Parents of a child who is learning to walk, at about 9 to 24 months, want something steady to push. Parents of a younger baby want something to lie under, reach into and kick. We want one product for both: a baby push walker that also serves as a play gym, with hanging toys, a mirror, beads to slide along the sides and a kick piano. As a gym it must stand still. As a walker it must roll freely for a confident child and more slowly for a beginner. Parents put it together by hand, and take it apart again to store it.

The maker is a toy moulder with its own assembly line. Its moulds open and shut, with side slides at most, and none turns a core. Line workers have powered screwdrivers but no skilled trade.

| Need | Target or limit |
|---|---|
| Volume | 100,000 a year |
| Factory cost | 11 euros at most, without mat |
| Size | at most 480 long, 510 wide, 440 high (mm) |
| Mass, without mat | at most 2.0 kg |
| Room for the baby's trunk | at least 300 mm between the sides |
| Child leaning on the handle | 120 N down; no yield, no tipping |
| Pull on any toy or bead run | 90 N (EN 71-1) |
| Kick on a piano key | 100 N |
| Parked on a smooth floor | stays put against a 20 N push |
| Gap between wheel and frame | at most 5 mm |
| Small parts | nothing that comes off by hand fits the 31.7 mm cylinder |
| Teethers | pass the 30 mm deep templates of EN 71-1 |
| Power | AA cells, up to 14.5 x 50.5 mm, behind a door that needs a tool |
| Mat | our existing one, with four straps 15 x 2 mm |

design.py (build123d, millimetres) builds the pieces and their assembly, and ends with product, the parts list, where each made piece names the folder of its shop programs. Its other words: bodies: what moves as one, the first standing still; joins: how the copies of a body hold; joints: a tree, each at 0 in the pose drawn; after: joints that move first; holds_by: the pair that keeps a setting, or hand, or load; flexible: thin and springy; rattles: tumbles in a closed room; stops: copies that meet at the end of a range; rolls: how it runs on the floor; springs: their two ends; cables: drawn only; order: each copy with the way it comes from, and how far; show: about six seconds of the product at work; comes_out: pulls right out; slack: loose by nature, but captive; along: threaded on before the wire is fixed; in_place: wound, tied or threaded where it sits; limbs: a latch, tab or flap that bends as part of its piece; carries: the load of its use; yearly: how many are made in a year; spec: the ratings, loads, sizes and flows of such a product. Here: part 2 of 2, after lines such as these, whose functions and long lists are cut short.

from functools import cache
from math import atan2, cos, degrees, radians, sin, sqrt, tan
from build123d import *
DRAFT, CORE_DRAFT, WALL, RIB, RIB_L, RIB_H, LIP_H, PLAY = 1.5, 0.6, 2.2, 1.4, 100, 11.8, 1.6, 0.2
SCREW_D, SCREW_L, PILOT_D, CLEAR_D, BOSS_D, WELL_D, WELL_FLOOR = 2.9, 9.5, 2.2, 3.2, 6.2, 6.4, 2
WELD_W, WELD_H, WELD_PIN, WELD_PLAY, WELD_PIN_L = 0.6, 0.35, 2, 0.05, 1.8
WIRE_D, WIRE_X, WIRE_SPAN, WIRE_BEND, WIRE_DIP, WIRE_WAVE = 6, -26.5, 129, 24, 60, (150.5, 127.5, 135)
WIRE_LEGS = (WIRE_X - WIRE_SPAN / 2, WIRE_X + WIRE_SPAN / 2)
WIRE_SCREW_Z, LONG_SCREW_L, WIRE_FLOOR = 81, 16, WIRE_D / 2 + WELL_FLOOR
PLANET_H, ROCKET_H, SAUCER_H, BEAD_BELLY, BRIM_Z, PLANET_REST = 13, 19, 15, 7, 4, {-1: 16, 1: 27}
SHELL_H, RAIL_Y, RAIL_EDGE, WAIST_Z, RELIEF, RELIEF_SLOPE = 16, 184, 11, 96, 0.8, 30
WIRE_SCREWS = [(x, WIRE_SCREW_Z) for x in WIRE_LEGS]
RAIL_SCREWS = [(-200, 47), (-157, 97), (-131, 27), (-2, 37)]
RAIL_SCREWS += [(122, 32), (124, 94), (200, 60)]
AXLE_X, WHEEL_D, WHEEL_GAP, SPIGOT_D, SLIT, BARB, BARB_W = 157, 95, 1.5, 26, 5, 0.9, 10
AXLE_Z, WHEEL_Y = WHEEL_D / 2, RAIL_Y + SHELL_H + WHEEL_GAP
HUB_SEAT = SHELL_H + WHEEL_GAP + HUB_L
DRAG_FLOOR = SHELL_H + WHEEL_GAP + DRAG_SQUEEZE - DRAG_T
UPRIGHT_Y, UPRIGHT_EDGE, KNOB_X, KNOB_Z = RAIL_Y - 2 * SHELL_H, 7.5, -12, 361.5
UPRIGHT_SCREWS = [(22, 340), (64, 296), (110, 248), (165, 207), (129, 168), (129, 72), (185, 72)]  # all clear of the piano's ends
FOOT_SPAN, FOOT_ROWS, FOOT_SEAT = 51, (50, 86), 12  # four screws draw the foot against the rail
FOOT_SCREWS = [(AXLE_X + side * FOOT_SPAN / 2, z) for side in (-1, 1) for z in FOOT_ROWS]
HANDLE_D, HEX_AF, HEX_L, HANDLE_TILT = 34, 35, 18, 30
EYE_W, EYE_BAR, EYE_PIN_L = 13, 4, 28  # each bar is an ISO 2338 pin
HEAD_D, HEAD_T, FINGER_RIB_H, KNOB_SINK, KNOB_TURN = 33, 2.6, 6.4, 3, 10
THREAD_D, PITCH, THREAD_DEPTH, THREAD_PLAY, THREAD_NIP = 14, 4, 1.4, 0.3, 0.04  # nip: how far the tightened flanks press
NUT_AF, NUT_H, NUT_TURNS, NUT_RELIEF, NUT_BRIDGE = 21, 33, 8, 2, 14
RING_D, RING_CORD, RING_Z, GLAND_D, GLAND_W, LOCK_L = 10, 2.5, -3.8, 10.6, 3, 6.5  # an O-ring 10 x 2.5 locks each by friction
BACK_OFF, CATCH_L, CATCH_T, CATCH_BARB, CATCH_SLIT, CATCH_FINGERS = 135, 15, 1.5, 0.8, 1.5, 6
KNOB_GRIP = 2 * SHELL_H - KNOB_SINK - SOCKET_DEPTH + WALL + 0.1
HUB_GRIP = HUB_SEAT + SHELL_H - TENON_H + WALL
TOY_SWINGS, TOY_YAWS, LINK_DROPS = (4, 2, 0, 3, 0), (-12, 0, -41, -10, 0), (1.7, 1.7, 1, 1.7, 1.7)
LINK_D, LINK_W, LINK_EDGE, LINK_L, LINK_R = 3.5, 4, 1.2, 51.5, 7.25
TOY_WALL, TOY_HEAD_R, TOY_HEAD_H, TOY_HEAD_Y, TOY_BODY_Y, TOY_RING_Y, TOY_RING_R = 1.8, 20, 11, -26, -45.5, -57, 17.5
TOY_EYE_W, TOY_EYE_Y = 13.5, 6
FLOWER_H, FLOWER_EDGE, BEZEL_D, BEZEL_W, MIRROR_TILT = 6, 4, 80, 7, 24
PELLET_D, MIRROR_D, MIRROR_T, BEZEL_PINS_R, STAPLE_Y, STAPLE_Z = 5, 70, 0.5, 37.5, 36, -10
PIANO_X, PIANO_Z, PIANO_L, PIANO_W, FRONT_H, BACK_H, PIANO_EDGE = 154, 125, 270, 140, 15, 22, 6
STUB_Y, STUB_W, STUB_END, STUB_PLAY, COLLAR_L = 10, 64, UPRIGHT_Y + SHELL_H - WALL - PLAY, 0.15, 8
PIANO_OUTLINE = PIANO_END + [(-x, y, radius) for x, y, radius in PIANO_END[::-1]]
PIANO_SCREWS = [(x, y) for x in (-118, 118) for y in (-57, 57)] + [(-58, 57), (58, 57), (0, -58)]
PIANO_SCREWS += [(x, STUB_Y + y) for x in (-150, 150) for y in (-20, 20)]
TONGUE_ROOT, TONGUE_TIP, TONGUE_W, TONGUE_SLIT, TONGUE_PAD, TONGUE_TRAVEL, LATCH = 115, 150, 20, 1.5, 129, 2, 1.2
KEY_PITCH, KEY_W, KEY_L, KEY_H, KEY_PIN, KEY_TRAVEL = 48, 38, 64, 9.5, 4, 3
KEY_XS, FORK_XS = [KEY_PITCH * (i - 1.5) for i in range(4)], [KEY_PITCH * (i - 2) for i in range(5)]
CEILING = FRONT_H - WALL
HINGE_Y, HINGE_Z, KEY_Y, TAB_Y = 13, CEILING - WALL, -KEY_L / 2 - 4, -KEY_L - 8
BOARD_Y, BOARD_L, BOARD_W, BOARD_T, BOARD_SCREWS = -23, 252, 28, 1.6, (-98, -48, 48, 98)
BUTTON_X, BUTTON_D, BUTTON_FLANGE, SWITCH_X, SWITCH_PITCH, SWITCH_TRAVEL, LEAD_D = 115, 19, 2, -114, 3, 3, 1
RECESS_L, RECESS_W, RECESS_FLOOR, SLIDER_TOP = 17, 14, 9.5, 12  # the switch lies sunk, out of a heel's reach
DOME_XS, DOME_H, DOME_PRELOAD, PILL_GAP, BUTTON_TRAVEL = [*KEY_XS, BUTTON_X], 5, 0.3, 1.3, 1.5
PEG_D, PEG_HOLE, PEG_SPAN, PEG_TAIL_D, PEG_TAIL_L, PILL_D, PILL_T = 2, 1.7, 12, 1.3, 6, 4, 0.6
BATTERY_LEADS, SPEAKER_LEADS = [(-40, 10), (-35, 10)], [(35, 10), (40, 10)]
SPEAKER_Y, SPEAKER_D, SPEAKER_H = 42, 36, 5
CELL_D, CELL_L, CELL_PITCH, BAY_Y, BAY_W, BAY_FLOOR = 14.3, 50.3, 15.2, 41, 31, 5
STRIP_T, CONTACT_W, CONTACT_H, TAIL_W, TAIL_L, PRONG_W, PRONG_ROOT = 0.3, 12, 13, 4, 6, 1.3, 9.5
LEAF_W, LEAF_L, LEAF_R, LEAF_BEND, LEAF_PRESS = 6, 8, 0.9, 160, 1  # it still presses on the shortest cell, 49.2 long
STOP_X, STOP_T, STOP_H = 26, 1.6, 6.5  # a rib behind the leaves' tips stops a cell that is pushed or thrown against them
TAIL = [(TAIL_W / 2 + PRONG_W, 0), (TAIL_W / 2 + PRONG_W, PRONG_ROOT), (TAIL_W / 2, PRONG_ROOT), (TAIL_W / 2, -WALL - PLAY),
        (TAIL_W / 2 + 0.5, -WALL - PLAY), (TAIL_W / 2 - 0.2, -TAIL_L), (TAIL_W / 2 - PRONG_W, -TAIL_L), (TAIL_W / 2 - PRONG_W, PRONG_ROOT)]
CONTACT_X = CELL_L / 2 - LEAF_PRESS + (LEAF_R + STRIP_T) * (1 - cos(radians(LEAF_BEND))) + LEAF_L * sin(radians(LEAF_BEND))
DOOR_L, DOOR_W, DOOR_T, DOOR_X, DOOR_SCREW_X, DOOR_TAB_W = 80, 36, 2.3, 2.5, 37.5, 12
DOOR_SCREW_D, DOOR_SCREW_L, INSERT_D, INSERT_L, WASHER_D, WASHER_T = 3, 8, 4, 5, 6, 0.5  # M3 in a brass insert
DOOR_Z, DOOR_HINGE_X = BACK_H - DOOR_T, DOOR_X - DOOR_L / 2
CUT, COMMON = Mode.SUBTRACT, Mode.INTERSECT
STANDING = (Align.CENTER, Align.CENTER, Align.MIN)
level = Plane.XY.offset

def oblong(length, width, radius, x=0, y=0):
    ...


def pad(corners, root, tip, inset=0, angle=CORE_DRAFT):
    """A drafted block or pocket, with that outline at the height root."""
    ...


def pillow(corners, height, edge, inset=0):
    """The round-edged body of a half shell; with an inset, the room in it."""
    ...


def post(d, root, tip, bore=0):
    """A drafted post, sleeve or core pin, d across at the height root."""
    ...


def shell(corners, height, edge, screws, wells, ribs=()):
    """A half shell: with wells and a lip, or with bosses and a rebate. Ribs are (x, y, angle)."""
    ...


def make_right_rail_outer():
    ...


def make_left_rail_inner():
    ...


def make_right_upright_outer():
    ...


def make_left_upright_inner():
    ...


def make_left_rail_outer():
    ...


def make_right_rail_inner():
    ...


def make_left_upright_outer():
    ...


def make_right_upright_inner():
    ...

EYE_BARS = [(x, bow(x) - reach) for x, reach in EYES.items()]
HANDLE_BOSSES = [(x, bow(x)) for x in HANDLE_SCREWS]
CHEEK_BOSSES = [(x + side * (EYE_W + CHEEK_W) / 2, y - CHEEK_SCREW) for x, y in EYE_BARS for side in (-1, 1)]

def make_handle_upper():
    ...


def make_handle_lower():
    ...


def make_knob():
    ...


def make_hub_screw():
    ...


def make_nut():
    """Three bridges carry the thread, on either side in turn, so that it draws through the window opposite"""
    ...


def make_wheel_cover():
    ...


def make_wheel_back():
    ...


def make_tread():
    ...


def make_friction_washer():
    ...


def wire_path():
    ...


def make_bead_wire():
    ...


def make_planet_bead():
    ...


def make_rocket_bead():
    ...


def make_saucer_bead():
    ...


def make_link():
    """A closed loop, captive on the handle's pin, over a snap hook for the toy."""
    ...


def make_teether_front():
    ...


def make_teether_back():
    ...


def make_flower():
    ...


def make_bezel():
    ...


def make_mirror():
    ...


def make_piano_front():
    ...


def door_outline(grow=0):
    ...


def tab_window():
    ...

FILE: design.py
def make_piano_back():
    bay, roof = oblong(2 * CONTACT_X + 0.4, BAY_W, 0.8, y=BAY_Y), BACK_H - WALL / 2
    catch = UPRIGHT_Y - SHELL_H + COLLAR_L + PLAY
    with BuildPart() as barbs:  # a barb and a finger pad on each tongue; pressed, it lets the piano out of the upright
        with BuildSketch(Plane.XZ.offset(-STUB_Y)):
            Polygon((catch, BACK_H), (TONGUE_TIP, BACK_H), (catch + 0.6, BACK_H + LATCH), (catch, BACK_H + LATCH), align=None)
        extrude(amount=TONGUE_W / 2, both=True)
        add(pad(oblong(10, TONGUE_W - 4, 4, TONGUE_PAD, STUB_Y), BACK_H, BACK_H + 0.6, angle=RELIEF_SLOPE))
        mirror(about=Plane.YZ)
    with BuildPart() as back:
        add(shell(PIANO_OUTLINE, BACK_H, PIANO_EDGE, PIANO_SCREWS, wells=True))
        with BuildSketch(level(BACK_H)):
            with Locations((TONGUE_ROOT, STUB_Y)):
                Rectangle(TONGUE_TIP + TONGUE_SLIT - TONGUE_ROOT, TONGUE_W + 2 * TONGUE_SLIT, align=(Align.MIN, Align.CENTER))
                Rectangle(TONGUE_TIP - TONGUE_ROOT, TONGUE_W, align=(Align.MIN, Align.CENTER), mode=CUT)
            mirror(about=Plane.YZ)
        extrude(amount=-WALL, mode=CUT)
        add(barbs.part)
        with Locations(*[(x, HINGE_Y) for x in FORK_XS]):  # keep the keys' pins in their forks
            add(post(7, roof, KEY_PIN / 2 + PLAY - HINGE_Z, 4))
        with Locations(*[(x, HINGE_Y + TAB_Y) for x in KEY_XS]):  # stop the keys
            add(post(7, roof, KEY_TRAVEL - HINGE_Z, 4))
        with Locations((-BUTTON_X, BOARD_Y), (8 - SWITCH_X, BOARD_Y)):  # back the board at the mode button and the switch
            add(post(7, roof, BOARD_T + PLAY, 4))
        add(pad(door_outline(WALL), roof, DOOR_Z - 2))
        add(pad(bay, DOOR_Z - 1, BAY_FLOOR - WALL, -WALL))
        add(pad(door_outline(PLAY), BACK_H, DOOR_Z), mode=CUT)
        add(pad(bay, DOOR_Z, BAY_FLOOR), mode=CUT)
        with Locations((0, BAY_Y)):
            with GridLocations(2 * STOP_X + STOP_T, 0, 2, 1):  # ribs that keep the contacts upright and stop their leaves
                add(pad(oblong(STOP_T, BAY_W + 1, 0.2), BAY_FLOOR, BAY_FLOOR + STOP_H))
            with GridLocations(2 * CONTACT_X - 1.2, CELL_PITCH, 2, 2):  # slots for their tails
                Box(1.2, TAIL_W + PLAY, 2 * BAY_FLOOR, mode=CUT)
        with Locations((0, SPEAKER_Y)):  # keeps the speaker in its seat if a knock breaks the glue
            add(post(12, BAY_FLOOR - 1, SPEAKER_H + 2 * PLAY - CEILING, 9))
        with Locations((DOOR_SCREW_X, BAY_Y)):
            add(post(2 * INSERT_D + 0.4, DOOR_Z - 1, BACK_H - DOOR_SCREW_L - 3))
            add(post(WASHER_D + 3 * PLAY, DOOR_Z, DOOR_Z - WASHER_T), mode=CUT)
            add(post(INSERT_D + 0.04, DOOR_Z, BACK_H - DOOR_SCREW_L - 1.5), mode=CUT)
        add(tab_window(), mode=CUT)
    return back.part


def make_door():
    with BuildPart() as door:
        add(pad(door_outline(), DOOR_Z, BACK_H))
        add(pad(oblong(5.5, DOOR_TAB_W, 0.5, DOOR_HINGE_X + 0.25, BAY_Y), DOOR_Z, DOOR_Z - 1.8))
        with Locations((DOOR_SCREW_X, BAY_Y)):
            Hole(DOOR_SCREW_D / 2 + 0.3, BACK_H)
    return door.part


def make_key():
    cap = oblong(KEY_W, KEY_L, 6, y=KEY_Y)
    with BuildPart() as key:
        add(pillow(cap, KEY_H, 3.5))
        add(pad(oblong(KEY_W - 1, 2 - TAB_Y, 1, y=TAB_Y / 2 - 1), 0, WALL))  # web to the pin, and stop tab
        Cylinder(KEY_PIN / 2, KEY_PITCH - 1, rotation=(0, 90, 0))
        add(pillow(cap, KEY_H, 3.5, 2), mode=CUT)
        with Locations((0, BOARD_Y - HINGE_Y)):
            add(post(6, KEY_H - 1, DOME_H - HINGE_Z, 3))
    return key.part


def make_button():
    r, top, flange, foot = BUTTON_D / 2, HINGE_Z + KEY_H, CEILING - BUTTON_FLANGE, BUTTON_TRAVEL
    with BuildPart() as button:
        with BuildSketch(Plane.XZ) as section:
            Polygon((r - 1.7, foot), (r - 0.2, foot), (r, flange), (r + BUTTON_FLANGE, flange), (r + BUTTON_FLANGE, CEILING), (r, CEILING),
                    (r - 0.2, top), (0, top), (0, top - 2), (r - 2, top - 2), align=None)
            fillet(section.vertices().group_by(Axis.Y)[-1].sort_by(Axis.X)[-1], 2)
        revolve(axis=Axis.Z)
        add(post(6, top - 1, DOME_H, 3))
    return button.part


def make_dome():
    top, foot, grip = DOME_H + DOME_PRELOAD, PILL_GAP + PILL_T / 2, -BOARD_T - 1
    with BuildPart() as peg:  # its thin tail goes through the board first, and pulls the peg in
        with BuildSketch(Plane.XZ):
            Polygon((0, 0), (PEG_D / 2, 0), (PEG_D / 2, grip), (PEG_TAIL_D / 2, grip - 1.5), (PEG_TAIL_D / 2 - 0.1, grip - PEG_TAIL_L), (0, grip - PEG_TAIL_L), align=None)
        revolve(axis=Axis.Z)
    with BuildPart() as dome:
        with BuildSketch(Plane.XZ):
            Polygon((4.6, 0), (7.5, 0), (7.5, 1), (5.3, 1), (3, 3.9), (2.9, top), (0, top), (0, foot), (2.3, foot), (2.4, 3.6), (4.5, 1), align=None)
        revolve(axis=Axis.Z)
        add(make_pill(), mode=CUT)
        with GridLocations(PEG_SPAN, 0, 2, 1):
            add(peg.part)
    return dome.part


def make_board():
    with BuildPart() as board:  # one strip carries the keys' pads, the lamps, the fuse and the microcontroller
        with BuildSketch():
            Rectangle(BOARD_L, BOARD_W)
            with Locations(*[(x, 0) for x in BOARD_SCREWS]):
                Circle(CLEAR_D / 2, mode=CUT)
            with Locations(*[(x, 0) for x in DOME_XS]), GridLocations(PEG_SPAN, 0, 2, 1):
                Circle(PEG_HOLE / 2, mode=CUT)
            with Locations(*BATTERY_LEADS, *SPEAKER_LEADS, *[(SWITCH_X + i * SWITCH_PITCH, 0) for i in (-1, 0, 1)]):
                Circle(LEAD_D / 2, mode=CUT)
        extrude(amount=BOARD_T)
    return board.part


def contact_plate(cells):
    """The flat of a battery contact below its leaves: a plate with a tail of two barbed spring prongs for each cell."""
    with BuildSketch() as plate:
        Rectangle(CONTACT_W + (cells - 1) * CELL_PITCH, CONTACT_H - 1, align=(Align.CENTER, Align.MIN))
        with GridLocations(CELL_PITCH, 0, cells, 1):
            Rectangle(LEAF_W, CONTACT_H, align=(Align.CENTER, Align.MIN))
            Rectangle(TAIL_W + 2 * PRONG_W, PRONG_ROOT, align=(Align.CENTER, Align.MIN), mode=CUT)
            Polygon(*[(-x, y) for x, y in TAIL[2:]], align=None)
            Polygon(*TAIL[:1:-1], align=None)
    return plate.sketch


def contact(cells):
    with BuildPart() as strip:  # each hairpin leaf is drawn as it stands free, LEAF_PRESS into its cell
        extrude(Plane.YZ * contact_plate(cells), STRIP_T)
        with BuildSketch(Plane.XZ, mode=Mode.PRIVATE) as hairpin:
            with BuildLine():
                bend = JernArc((STRIP_T / 2, CONTACT_H), (0, 1), LEAF_R + STRIP_T / 2, -LEAF_BEND)
                PolarLine(bend @ 1, LEAF_L, 90 - LEAF_BEND)
            trace(line_width=STRIP_T)
        for i in range(cells):
            extrude(Pos(0, (i - (cells - 1) / 2) * CELL_PITCH) * hairpin.sketch, LEAF_W / 2, both=True)
    return strip.part


def make_terminal():
    return contact(1)


def make_bridge():
    return contact(2)


# Bought parts
def make_screw(d=SCREW_D, length=SCREW_L, point=2.3):
    with BuildPart() as screw:
        with BuildSketch(Plane.XZ):
            Polygon((0, -length), (d / 2 - point / 2, -length), (d / 2, point - length), (d / 2, 0), (2.75, 0), (2.75, 1.4), (1.8, 2.4), (0, 2.4), align=None)
        revolve(axis=Axis.Z)
        with Locations((0, 0, 2.4)), PolarLocations(0, 2, 0, 180):
            Box(3, 0.7, 3, mode=CUT)
    return screw.part


def make_bush(d, length):
    """The insert or the retaining washer of the door's screw."""
    with BuildPart() as bush:
        with BuildSketch():
            Circle(d / 2)
            Circle(DOOR_SCREW_D / 2, mode=CUT)
        extrude(amount=-length)
    return bush.part


def make_pill():
    with BuildPart() as pill, Locations((0, 0, PILL_GAP)):
        Cylinder(PILL_D / 2, PILL_T, align=STANDING)
    return pill.part


def make_eye_pin():
    with BuildPart() as pin:
        Cylinder(EYE_BAR / 2, EYE_PIN_L, align=STANDING)
    return pin.part


def make_lock_ring():
    with BuildPart() as ring:
        Torus((RING_D + RING_CORD) / 2, RING_CORD / 2)
    return ring.part


def make_cell():
    with BuildPart() as cell:
        Cylinder(CELL_D / 2, CELL_L - 1.2, align=STANDING)
        Cylinder(2.55, CELL_L, align=STANDING)
    return cell.part


def make_speaker():
    with BuildPart() as speaker:
        Cylinder(8, SPEAKER_H, align=STANDING)
        with Locations((0, 0, SPEAKER_H / 2)):
            Cylinder(SPEAKER_D / 2, SPEAKER_H / 2, align=STANDING)
    return speaker.part


def make_switch():
    with BuildPart() as switch:
        Box(11.6, 5.8, 7, align=STANDING)
        with Locations((0, 0, 7)):
            Box(3 + SWITCH_TRAVEL, 3.1, 6, mode=CUT)
        with GridLocations(SWITCH_PITCH, 0, 3, 1):
            Cylinder(0.4, 7)
    return switch.part


def make_switch_slider():
    with BuildPart() as slider, Locations((0, 0, 4)):
        Box(3, 3, SLIDER_TOP - 4, align=STANDING)
    return slider.part

def make_pellet():
    with BuildPart() as pellet:
        Sphere(PELLET_D / 2)
    return pellet.part


# Places. Side -1 is the walker's right, side 1 its left
SIDES = {"Right": -1, "Left": 1}
AXLES = [(x, side) for x in (-AXLE_X, AXLE_X) for side in (-1, 1)]
WHEELS = [Plane((x, side * WHEEL_Y, AXLE_Z), (0, 0, 1), (0, side, 0)).location for x, side in AXLES]
RAILS = {side: Plane.XZ.offset(-side * RAIL_Y).location for side in (-1, 1)}
UPRIGHTS = {side: Plane.XZ.offset(-side * UPRIGHT_Y).location for side in (-1, 1)}
BOWED = Vector(-cos(radians(HANDLE_TILT)), 0, sin(radians(HANDLE_TILT)))
HANDLE_PLANE = Plane((KNOB_X, 0, KNOB_Z), (0, 1, 0), Vector(0, 1, 0).cross(BOWED))
HANDLE, TURNED_OVER = HANDLE_PLANE.location, Rot(0, 180, 0)
KNOBS = [Plane((KNOB_X, side * (UPRIGHT_Y + SHELL_H - KNOB_SINK), KNOB_Z), -BOWED, (0, side, 0)).location for side in (-1, 1)]
HUBS = [Plane((AXLE_X, side * (RAIL_Y + HUB_SEAT), AXLE_Z), (0, 0, 1), (0, side, 0)).location for side in (-1, 1)]
NUTS = [seat * Pos(0, 0, -grip - NUT_H) for seats, grip in ((KNOBS, KNOB_GRIP), (HUBS, HUB_GRIP)) for seat in seats]
WIRES = {side: Pos(WIRE_X, side * RAIL_Y) * Rot(0, 0, 90 + 90 * side) * Plane.XZ.location for side in (-1, 1)}
REAR_BENDS = {side: (WIRES[side] * wire_path()).edges().filter_by(GeomType.CIRCLE).sort_by(Axis.X)[0].arc_center for side in (-1, 1)}
PLANETS = {side: Pos(REAR_BENDS[side]) * Rot(0, PLANET_REST[side], 0) * Pos(-WIRE_BEND, 0, 0) for side in (-1, 1)}
REAR_FEET, FRONT_FEET = [{side: Pos(x, side * RAIL_Y, WAIST_Z) for side in (-1, 1)} for x in WIRE_LEGS]
HOOKS = [(HANDLE * Pos(bar)).position for bar in EYE_BARS]
HANGING = [Pos(hook) * Rot(0, swing, 0) * Pos(0, 0, -drop) for hook, swing, drop in zip(HOOKS, TOY_SWINGS, LINK_DROPS)]
LINKS = [place * Rot(0, 0, 0.9 * yaw) * Plane.XZ.location for place, yaw in zip(HANGING, TOY_YAWS)]
BARS = [place * Pos(0, 0, -LINK_L - PLAY / 2) * Rot(0, 0, yaw) * Plane.YZ.location for place, yaw in zip(HANGING, TOY_YAWS)]
TOYS = [place * Pos(0, -TOY_EYE_Y) for place in BARS]
TEETHERS = {"Violet": 0, "Yellow": 1, "Coral": 3, "Green": 4}
PELLETS = [Pos(0, TOY_HEAD_Y) * Rot(0, 0, angle) * Pos(0, TOY_WALL + PELLET_D / 2 + 0.05 - TOY_HEAD_R) for angle in (-19, 0, 19)]
MIRROR_TOY = BARS[2] * Rot(MIRROR_TILT, 0, 0) * Pos(0, -STAPLE_Y, -STAPLE_Z)
PIANO = Plane((PIANO_X, 0, PIANO_Z), (0, -1, 0), (-1, 0, 0)).location
BACK, BOARD = PIANO * TURNED_OVER, PIANO * Pos(0, BOARD_Y, 0)
KEYS = [PIANO * Pos(x, HINGE_Y, HINGE_Z) for x in KEY_XS]
TERMINALS = [BACK * Pos(CONTACT_X, BAY_Y + i * CELL_PITCH / 2, BAY_FLOOR) * Rot(0, 0, 180) for i in (-1, 1)]
CELLS = [BACK * Pos(0, BAY_Y + i * CELL_PITCH / 2, BAY_FLOOR + CELL_D / 2) * Rot(0, -90 * i, 0) * Pos(0, 0, -CELL_L / 2) for i in (-1, 1)]
SPEAKER = PIANO * Pos(0, SPEAKER_Y, CEILING - SPEAKER_H)
SCREWS = {
    **{f"{name} rail": [RAILS[side] * Pos(x, z, side * WELL_FLOOR) * Rot(90 - 90 * side, 0, 0) for x, z in RAIL_SCREWS] for name, side in SIDES.items()},
    **{f"{name} upright": [UPRIGHTS[side] * Pos(x, z, side * WELL_FLOOR) * Rot(90 - 90 * side, 0, 0) for x, z in UPRIGHT_SCREWS] for name, side in SIDES.items()},
    "handle": [HANDLE * TURNED_OVER * Pos(x, y, WELL_FLOOR) for x, y in HANDLE_BOSSES + CHEEK_BOSSES],
    "board": [BOARD * TURNED_OVER * Pos(x, 0, BOARD_T) for x in BOARD_SCREWS],
    "piano": [BACK * Pos(x, y, WELL_FLOOR) for x, y in PIANO_SCREWS]}
LONG_SCREWS = [RAILS[side] * Pos(x, z, side * WIRE_FLOOR) * Rot(90 - 90 * side, 0, 0) for side in (-1, 1) for x, z in WIRE_SCREWS]
LONG_SCREWS += [UPRIGHTS[side] * Pos(x, z, -side * FOOT_SEAT) * Rot(90 - 90 * side, 0, 0) for side in (-1, 1) for x, z in FOOT_SCREWS]
DOOR_SEAT = BACK * Pos(DOOR_SCREW_X, BAY_Y, DOOR_Z)

if __name__ == "__main__":
    cover, back, tread, knob, hub, nut = make_wheel_cover(), make_wheel_back(), make_tread(), make_knob(), make_hub_screw(), make_nut()
    wire, planet, rocket, saucer, link = make_bead_wire(), make_planet_bead(), make_rocket_bead(), make_saucer_bead(), make_link()
    face, rear, pellet = make_teether_front(), make_teether_back(), make_pellet()
    key, dome, terminal, cell, screw = make_key(), make_dome(), make_terminal(), make_cell(), make_screw()
    assembly = Compound(children=[
        RAILS[-1] * make_right_rail_outer(),  # Right rail outer-1
        RAILS[-1] * make_right_rail_inner(),  # Right rail inner-1
        RAILS[1] * make_left_rail_outer(),  # Left rail outer-1
        RAILS[1] * make_left_rail_inner(),  # Left rail inner-1
        UPRIGHTS[-1] * make_right_upright_outer(),  # Right upright outer-1
        UPRIGHTS[-1] * make_right_upright_inner(),  # Right upright inner-1
        UPRIGHTS[1] * make_left_upright_outer(),  # Left upright outer-1
        UPRIGHTS[1] * make_left_upright_inner(),  # Left upright inner-1
        HANDLE * make_handle_upper(),  # Handle upper-1
        HANDLE * TURNED_OVER * make_handle_lower(),  # Handle lower-1
        *[seat * Rot(0, 0, KNOB_TURN) * knob for seat in KNOBS],  # Knob
        *[seat * hub for seat in HUBS],  # Hub screw
        *[place * nut for place in NUTS],  # Nut
        *[seat * Pos(0, 0, RING_Z) * make_lock_ring() for seat in KNOBS + HUBS],  # Lock ring
        *[place * cover for place in WHEELS],  # Wheel cover
        *[place * back for place in WHEELS],  # Wheel back
        *[place * tread for place in WHEELS],  # Tread
        *[seat * Pos(0, 0, DRAG_FLOOR - HUB_SEAT) * make_friction_washer() for seat in HUBS],  # Friction washer
        *[place * wire for place in WIRES.values()],  # Bead wire
        PLANETS[-1] * planet,  # Blue planet bead-1
        REAR_FEET[-1] * rocket,  # Red rocket bead-1
        FRONT_FEET[-1] * saucer,  # Yellow saucer bead-1
        PLANETS[1] * planet,  # Red planet bead-1
        REAR_FEET[1] * Pos(0, 0, SAUCER_H) * TURNED_OVER * saucer,  # Blue saucer bead-1
        FRONT_FEET[1] * rocket,  # Yellow rocket bead-1
        *[Pos(hook) * Plane.XZ.offset(-EYE_PIN_L / 2).location * make_eye_pin() for hook in HOOKS],  # Eye pin
        *[place * link for place in LINKS[::2]],  # Orange link
        *[place * link for place in LINKS[1::2]],  # Pink link
        TOYS[0] * face,  # Violet teether front-1
        TOYS[0] * TURNED_OVER * rear,  # Violet teether back-1
        TOYS[1] * face,  # Yellow teether front-1
        TOYS[1] * TURNED_OVER * rear,  # Yellow teether back-1
        TOYS[3] * face,  # Coral teether front-1
        TOYS[3] * TURNED_OVER * rear,  # Coral teether back-1
        TOYS[4] * face,  # Green teether front-1
        TOYS[4] * TURNED_OVER * rear,  # Green teether back-1
        *[TOYS[i] * place * pellet for i in TEETHERS.values() for place in PELLETS],  # Pellet
        MIRROR_TOY * make_flower(),  # Flower-1
        MIRROR_TOY * Pos(0, 0, FLOWER_H) * make_mirror(),  # Mirror-1
        MIRROR_TOY * Pos(0, 0, FLOWER_H + WELD_H) * make_bezel(),  # Bezel-1
        PIANO * make_piano_front(),  # Piano front-1
        BACK * make_piano_back(),  # Piano back-1
        BACK * make_door(),  # Battery door-1
        *[place * key for place in KEYS],  # Key
        BOARD * Pos(BUTTON_X, 0) * make_button(),  # Mode button-1
        BOARD * Pos(0, 0, -BOARD_T) * make_board(),  # Board-1
        *[BOARD * Pos(x, 0) * dome for x in DOME_XS],  # Contact dome
        *[BOARD * Pos(x, 0) * make_pill() for x in DOME_XS],  # Carbon pill
        BOARD * Pos(SWITCH_X, 0) * make_switch(),  # Switch-1
        BOARD * Pos(SWITCH_X + SWITCH_TRAVEL / 2, 0) * make_switch_slider(),  # Switch slider-1
        SPEAKER * make_speaker(),  # Speaker-1
        *[place * terminal for place in TERMINALS],  # Battery terminal
        BACK * Pos(-CONTACT_X, BAY_Y, BAY_FLOOR) * make_bridge(),  # Battery bridge-1
        *[place * cell for place in CELLS],  # Cell
        *[place * screw for places in SCREWS.values() for place in places],  # Screw
        *[place * make_screw(length=LONG_SCREW_L) for place in LONG_SCREWS],  # Long screw
        DOOR_SEAT * Pos(0, 0, DOOR_T) * make_screw(DOOR_SCREW_D, DOOR_SCREW_L, 0.5),  # Door screw-1
        DOOR_SEAT * make_bush(WASHER_D, WASHER_T),  # Retaining washer-1
        DOOR_SEAT * Pos(0, 0, -WASHER_T) * make_bush(INSERT_D, INSERT_L),  # Insert-1
    ])


def made(folder, material, colour, **more):
    return {"folder": folder, "material": material, "finish": f"{colour} plastic", **more}


def copies(name, count, first=1):
    return [f"{name}-{n}" for n in range(first, first + count)]


def put(names, way, travel=60, **more):
    return {"put": [names] if isinstance(names, str) else names, "from": way, "travel": travel, **more}


def screws_of(unit):
    before = list(SCREWS)[:list(SCREWS).index(unit)]
    return copies("Screw", len(SCREWS[unit]), 1 + sum(len(SCREWS[u]) for u in before))


def lead(start, hole, colour):
    end = (BOARD * Pos(hole)).position
    return {"d": 1.2, "finish": f"{colour} plastic", "through": [["frame", start.position, [0, 0, -1]], ["frame", end + Vector(-4, 0, 10), [0, 0, -1]], ["frame", end, [1, 0, 0]]]}


def latch(name, side):
    (start, end), half = sorted([side * TONGUE_ROOT, side * (TONGUE_TIP + 0.5)]), TONGUE_W / 2 + 0.5
    return {"name": f"{name} latch", "of": "Piano back-1", "box": [[start, STUB_Y - half, BACK_H - WALL - 0.5], [end, STUB_Y + half, BACK_H + 2]],
            "at": (BACK * Pos(side * TONGUE_ROOT, STUB_Y, BACK_H - WALL / 2)).position, "axis": side * Z, "range": [0, LATCH_ANGLE]}


X, Y, Z = Vector(1, 0, 0), Vector(0, 1, 0), Vector(0, 0, 1)
ORANGE, CREAM, GREY, RED, YELLOW, BLUE, WHITE = "#fd9440", "#fdf0dc", "#b4b5b2", "#fb4e0a", "#fcd100", "#4a6c94", "#fbfaf6"
TEETHER_COLOURS = {"Violet": "#b0b8f4", "Yellow": YELLOW, "Coral": "#f79a86", "Green": "#9fd4b4"}
BEADS = {-1: ["Red rocket bead-1", "Blue planet bead-1", "Yellow saucer bead-1"], 1: ["Blue saucer bead-1", "Red planet bead-1", "Yellow rocket bead-1"]}
LINK_NAMES = ["Orange link-1", "Pink link-1", "Orange link-2", "Pink link-2", "Orange link-3"]
WHEEL_NAMES = ["right rear wheel", "left rear wheel", "right front wheel", "left front wheel"]
THUMB_SCREWS = dict(zip(copies("Knob", 2) + copies("Hub screw", 2), KNOBS + HUBS))
HUNG = {i: [f"{name} teether front-1", f"{name} teether back-1", *copies("Pellet", 3, 3 * n + 1)] for n, (name, i) in enumerate(TEETHERS.items())}
HUNG[2] = ["Flower-1", "Mirror-1", "Bezel-1"]
KEY_ANGLE = round(degrees(KEY_TRAVEL / -TAB_Y), 1)
LATCH_ANGLE = round(degrees(TONGUE_TRAVEL / (TONGUE_TIP - 2 - TONGUE_ROOT)), 1)
UNHOOK = [(1.3, 4.4), (1.6, 1.1), (1.1, 1.2), (5, 0), (0, -120)]  # up into the hook's throat, round its neck, clear of its lip, and down

product = {
    "name": "Baby push walker and play gym",
    "yearly": 100000,
    "pieces": {
        **{f"{name} {part} {half}": made(f"{name.lower()}_{part}_{half}", "PP", colour)
           for name in SIDES for part, colour in (("rail", ORANGE), ("upright", CREAM)) for half in ("outer", "inner")},
        "Handle upper": made("handle_upper", "PP", GREY),
        "Handle lower": made("handle_lower", "PP", GREY),
        "Knob": made("knob", "ABS", YELLOW),
        "Hub screw": made("hub_screw", "ABS", WHITE),
        "Nut": made("nut", "PP", WHITE),
        "Lock ring": {"bought": "ORING 10x2.5"},
        "Wheel cover": made("wheel_cover", "ABS", RED),
        "Wheel back": made("wheel_back", "ABS", RED),
        "Tread": made("tread", "TPE", WHITE),
        "Friction washer": {"folder": "friction_washer", "material": "foam", "finish": "black rubber"},  # EPDM sponge
        "Eye pin": {"bought": "ISO2338 4x28", "finish": "zinc steel"},
        "Bead wire": {"folder": "bead_wire", "material": "cold-heading steel C10C", "finish": f"{WHITE} paint"},
        **{bead[:-2]: made(bead.split()[1] + "_bead", "ABS", {"Red": RED, "Blue": BLUE, "Yellow": YELLOW}[bead.split()[0]]) for bead in BEADS[-1] + BEADS[1]},
        "Orange link": made("link", "acetal (POM)", "#ff9e28"),
        "Pink link": made("link", "acetal (POM)", "#e79dbf"),
        **{f"{name} teether {half}": made(f"teether_{half}", "ABS", colour) for name, colour in TEETHER_COLOURS.items() for half in ("front", "back")},
        "Pellet": {"bought": "plastic ball 5 mm", "material": "acetal (POM)", "finish": "white plastic", "grams": 0.1, "rattles": True},
        "Flower": made("flower", "ABS", "#fbb701"),
        "Mirror": {"folder": "mirror", "material": "PET", "finish": "chrome"},  # the film's aluminium coat, not plating
        "Bezel": made("bezel", "ABS", "#f20407"),
        "Piano front": made("piano_front", "ABS", ORANGE),
        "Piano back": made("piano_back", "ABS", CREAM),
        "Battery door": made("door", "ABS", CREAM),
        "Key": {"folder": "key", "material": "ABS", "finish": "clear"},  # the transparent grade, frosted, so that its lamp lights it
        "Mode button": made("button", "ABS", YELLOW),
        "Board": {"folder": "board", "material": "FR4", "finish": "green plastic"},
        "Contact dome": {"folder": "dome", "material": "silicone", "finish": "grey rubber"},
        "Carbon pill": {"bought": "conductive rubber contact pill 4 x 0.6, 100 ohm", "material": "silicone", "finish": "black rubber", "grams": 0.01},
        "Switch": {"bought": "slide switch SPDT 0.5 A, 3 mm pitch", "finish": "zinc steel", "grams": 1},
        "Switch slider": {"bought": "slide switch SPDT 0.5 A, 3 mm pitch", "finish": "black plastic", "grams": 0.2},
        "Speaker": {"bought": "speaker 36 mm 8 ohm 0.5 W", "finish": "black plastic", "grams": 8},
        "Battery terminal": {"folder": "terminal", "material": "phosphor bronze", "finish": "nickel", "flexible": True},
        "Battery bridge": {"folder": "bridge", "material": "phosphor bronze", "finish": "nickel", "flexible": True},
        "Cell": {"bought": "CELL AA"},
        "Screw": {"bought": "TAPPING 2.9x9.5"},
        "Long screw": {"bought": "TAPPING 2.9x16"},
        "Door screw": {"bought": "ISO7045 M3x8"},
        "Retaining washer": {"bought": "screw retaining washer M3, 6 x 0.5", "material": "PA6", "finish": "white plastic", "grams": 0.02},
        "Insert": {"bought": "INSERT M3x5"}},
    "bodies": {
        "frame": ["Right rail outer-1"],
        **{name: [f"Wheel cover-{n}", f"Wheel back-{n}", f"Tread-{n}"] for n, name in enumerate(WHEEL_NAMES, 1)},
        **{name: [name, f"Lock ring-{n}"] for n, name in enumerate(THUMB_SCREWS, 1)},
        **{name: [name] for name in [*BEADS[-1], *BEADS[1], *copies("Key", 4), "Mode button-1", "Switch slider-1"]},
        **{f"toy {i + 1}": [LINK_NAMES[i], *HUNG[i]] for i in range(5)}},  # each toy also swings and turns on its link
    "joins": [  # the welds are ultrasonic; each pair is drawn as moulded, standing on its energy director, and closes by WELD_H
        *[[f"Wheel cover-{n}", f"Wheel back-{n}", "weld"] for n in range(1, 5)],
        *[[f"Tread-{n}", f"Wheel back-{n}", "press"] for n in range(1, 5)],  # stretched into the groove between back and cover
        *[[f"Wheel back-{n}", f"{name} rail outer-1", "snap"] for n, name in enumerate(SIDES, 1)],  # it is not fixed, but turns behind the barbs
        *[[f"Hub screw-{n}", f"{name} rail outer-1", "snap"] for n, name in enumerate(SIDES, 1)],  # it is not fixed, but turns in the catch
        *[[*HUNG[i][:2], "weld"] for i in TEETHERS.values()],
        ["Bezel-1", "Flower-1", "weld"],
        *[[HUNG[i][0], LINK_NAMES[i], "snap"] for i in range(5)],
        *[["Piano back-1", f"{name} upright inner-1", "snap"] for name in SIDES],
        *[[f"Carbon pill-{n}", f"Contact dome-{n}", "overmould"] for n in range(1, 6)],
        *[[dome, "Board-1", "press"] for dome in copies("Contact dome", 5)],
        ["Switch-1", "Board-1", "solder"],
        ["Speaker-1", "Piano front-1", "glue"],
        ["Insert-1", "Piano back-1", "press"],  # knurled, and set in hot
        *[[strip, "Piano back-1", "snap"] for strip in (*copies("Battery terminal", 2), "Battery bridge-1")]],

    "joints": [
        *[{"name": name, "type": "hinge", "on": "frame", "moves": name, "at": place.position, "axis": Y} for name, place in zip(WHEEL_NAMES[:2], WHEELS)],
        # With its hub screw home a front wheel is parked; it drags for a quarter turn back, and runs free from there to the screw's stop
        *[{"name": name, "type": "hinge", "on": "frame", "moves": name, "at": place.position, "axis": Y, "holds_by": [f"Friction washer-{n}", f"Wheel back-{n + 2}"]}
          for n, (name, place) in enumerate(zip(WHEEL_NAMES[2:], WHEELS[2:]), 1)],
        *[{"name": name, "type": "screw", "on": "frame", "moves": name, "at": seat.position, "axis": Plane(seat).z_dir, "pitch": PITCH,
           "range": [0, 360 * (NUT_TURNS + 1) if seat in KNOBS else BACK_OFF], "comes_out": seat in KNOBS, "holds_by": [name, f"Nut-{n}"]}
          for n, (name, seat) in enumerate(THUMB_SCREWS.items(), 1)],  # the lock ring's friction holds each as well
        *[{"name": BEADS[side][1], "type": "hinge", "on": "frame", "moves": BEADS[side][1], "at": REAR_BENDS[side], "axis": Y,
           "range": [0, 65], "slack": True} for side in (-1, 1)],
        *[{"name": BEADS[side][i], "type": "slide", "on": "frame", "moves": BEADS[side][i], "at": feet[side].position, "axis": Z,
           "range": [0, 6], "after": {BEADS[side][1]: 65}, "slack": True} for side in (-1, 1) for i, feet in ((0, REAR_FEET), (2, FRONT_FEET))],
        # A link also sways and turns on its pin
        *[{"name": f"toy {i + 1}", "type": "hinge", "on": "frame", "moves": f"toy {i + 1}", "at": hook, "axis": Y, "slack": True} for i, hook in enumerate(HOOKS)],
        *[{"name": f"Key-{n}", "type": "hinge", "on": "frame", "moves": f"Key-{n}", "at": place.position, "axis": -Y, "range": [0, KEY_ANGLE]}
          for n, place in enumerate(KEYS, 1)],
        {"name": "mode", "type": "slide", "on": "frame", "moves": "Mode button-1", "at": (BOARD * Pos(BUTTON_X, 0)).position, "axis": X, "range": [0, BUTTON_TRAVEL]},
        {"name": "power", "type": "slide", "on": "frame", "moves": "Switch slider-1", "at": (BOARD * Pos(SWITCH_X, 0)).position, "axis": Y,
         "range": [0, SWITCH_TRAVEL], "holds_by": ["Switch slider-1", "Switch-1"]}],
    "stops": [
        *[{"joint": f"Hub screw-{n}", "at": BACK_OFF, "between": [f"Hub screw-{n}", f"{name} rail outer-1"]} for n, name in enumerate(SIDES, 1)],
        *[{"joint": key, "at": at, "between": [key, stop]} for key in copies("Key", 4) for at, stop in ((0, "Piano front-1"), (KEY_ANGLE, "Piano back-1"))],
        {"joint": "mode", "at": 0, "between": ["Mode button-1", "Piano front-1"]},
        {"joint": "mode", "at": BUTTON_TRAVEL, "between": ["Mode button-1", "Board-1"]}],
    "limbs": [latch(name, side) for name, side in SIDES.items()],
    "springs": [{"copy": f"Contact dome-{n}", "from": ["frame", (BOARD * Pos(x, 0)).position], "to": [pusher, (BOARD * Pos(x, 0, DOME_H)).position]}
                for n, (x, pusher) in enumerate(zip(DOME_XS, [*copies("Key", 4), "Mode button-1"]), 1)],
    "rolls": {"along": X, "wheels": [[name, f"Tread-{n}"] for n, name in enumerate(WHEEL_NAMES, 1)]},
    "cables": [
        *[lead(place * Pos(0, 0, 1 - TAIL_L), hole, colour) for place, hole, colour in zip(TERMINALS, BATTERY_LEADS, ("red", "black"))],
        *[lead(SPEAKER * Pos(x, -9, SPEAKER_H / 2), hole, "yellow") for x, hole in zip((9, 13), SPEAKER_LEADS)]],
    "order": [
        *[{"group": f"thumb screw {n}", "steps": [{"put": [name]}, {"put": [f"Lock ring-{n}"], "in_place": "opened"}]}  # stretched over the thread
          for n, name in enumerate(THUMB_SCREWS, 1)],
        *[step for n, (name, side) in enumerate(SIDES.items(), 1) for step in (
            {"group": f"{name} wire", "steps": [{"put": [f"Bead wire-{n}"]}, *[{"put": [bead], "along": f"Bead wire-{n}"} for bead in BEADS[side]]]},
            {"group": f"{name} rail", "steps": [{"put": [f"{name} rail outer-1"]}, put(f"@{name} wire", -side * Y),
                                                put(f"{name} rail inner-1", -side * Y), put(screws_of(f"{name} rail") + copies("Long screw", 2, 2 * n - 1), -side * Y)]},
            {"group": f"{name} side", "steps": [{"put": [f"@{name} rail"]}, *[put(names, -side * Y) for names in (
                f"{name} upright outer-1", copies("Long screw", 4, 4 * n + 1), f"Nut-{n + 2}", f"{name} upright inner-1", screws_of(f"{name} upright"))]]})],
        *[{"group": link, "steps": [{"put": [link]}, put(f"Eye pin-{n}", Y)]} for n, link in enumerate(LINK_NAMES, 1)],
        {"group": "handle", "steps": [{"put": ["Handle upper-1"]}, *[put(names, -HANDLE_PLANE.z_dir) for names in (
            copies("Nut", 2), *[f"@{link}" for link in LINK_NAMES], "Handle lower-1", screws_of("handle"))]]},
        *[{"group": name, "steps": [{"put": [f"Wheel back-{n}"]}, put(f"Tread-{n}", side * Y), put(f"Wheel cover-{n}", side * Y)]}
          for n, (name, (x, side)) in enumerate(zip(WHEEL_NAMES, AXLES), 1)],
        *[{"group": f"toy {i + 1}", "steps": [{"put": [HUNG[i][1]]}, *[put(name, Plane(TOYS[i]).z_dir) for name in (*HUNG[i][2:], HUNG[i][0])]]} for i in TEETHERS.values()],
        {"group": "toy 3", "steps": [{"put": ["Flower-1"]}, put("Mirror-1", Plane(MIRROR_TOY).z_dir), put("Bezel-1", Plane(MIRROR_TOY).z_dir)]},
        *[{"group": f"dome {n}", "steps": [{"put": [f"Carbon pill-{n}"]}, put(f"Contact dome-{n}", -X)]} for n in range(1, 6)],
        {"group": "board", "steps": [{"put": ["Board-1"]}, put(["Switch-1", "Switch slider-1"], -X), *[put(f"@dome {n}", -X) for n in range(1, 6)]]},
        {"group": "back", "steps": [{"put": ["Piano back-1"]}, put([*copies("Battery terminal", 2), "Battery bridge-1", "Insert-1"], X)]},
        {"group": "piano", "steps": [
            {"put": ["Piano front-1"]},
            *[put(names, X) for names in ([*copies("Key", 4), "Mode button-1", "Speaker-1"], "@board", screws_of("board"), "@back", screws_of("piano"), copies("Cell", 2))],
            put("Retaining washer-1", X),  # the door's screw threads through it, and then stays with the door
            put("Battery door-1", Y.rotate(Axis.Z, -35), turn={"at": (BACK * Pos(DOOR_HINGE_X, BAY_Y, BACK_H)).position, "axis": Z, "angle": -30}),
            put("Door screw-1", X)]},
        {"put": ["@Right side"]}, put("@piano", Y), put("@handle", Y), put("@Left side", Y),
        *[put(f"Friction washer-{n}", side * Y) for n, side in enumerate(SIDES.values(), 1)],
        *[put(f"@{name}", side * Y) for name, (x, side) in zip(WHEEL_NAMES, AXLES)],
        *[put(f"@thumb screw {n}", Plane(seat).z_dir, 90, lead=PITCH, at=seat.position) for n, seat in enumerate(THUMB_SCREWS.values(), 1)],
        *[{"put": [f"@toy {i + 1}"], "path": [(LINKS[i] * Pos(move)).position - LINKS[i].position for move in UNHOOK]} for i in (3, 2, 1, 0, 4)]],
    "show": [
        {"move": {"Hub screw-1": BACK_OFF, "Hub screw-2": BACK_OFF}, "seconds": 0.5},
        {"move": {"roll": 300, **{f"toy {n}": 8 for n in range(1, 6)}}, "seconds": 1.4},
        {"move": {"roll": 0, **{f"toy {n}": -8 for n in range(1, 6)}}, "seconds": 1.4},
        {"move": {"Hub screw-1": 0, "Hub screw-2": 0, **{f"toy {n}": 0 for n in range(1, 6)}, BEADS[-1][1]: 65, BEADS[1][1]: 65}, "seconds": 1},
        {"move": {BEADS[-1][1]: 0, BEADS[1][1]: 0, "Key-1": KEY_ANGLE, "Key-3": KEY_ANGLE}, "seconds": 0.8},
        {"light": True, "seconds": 0.6},
        {"move": {"Key-1": 0, "Key-3": 0, "Key-2": KEY_ANGLE, "Key-4": KEY_ANGLE}, "seconds": 0.5},
        {"move": {"Key-2": 0, "Key-4": 0}, "seconds": 0.4}],
    "carries": [{"on": ["Handle upper-1"], "newtons": 120}],
    "spec": {"size": [430, 460, 400], "grams": 1500, "volts": 3, "loads": [  # the toy standard's 90 N pull, and a kick
        {"on": "Bead wire-1", "newtons": 90, "way": Z}, {"on": "Key-2", "newtons": 100, "way": X}, {"on": HUNG[1][0], "newtons": 90, "way": -Z}]},
}
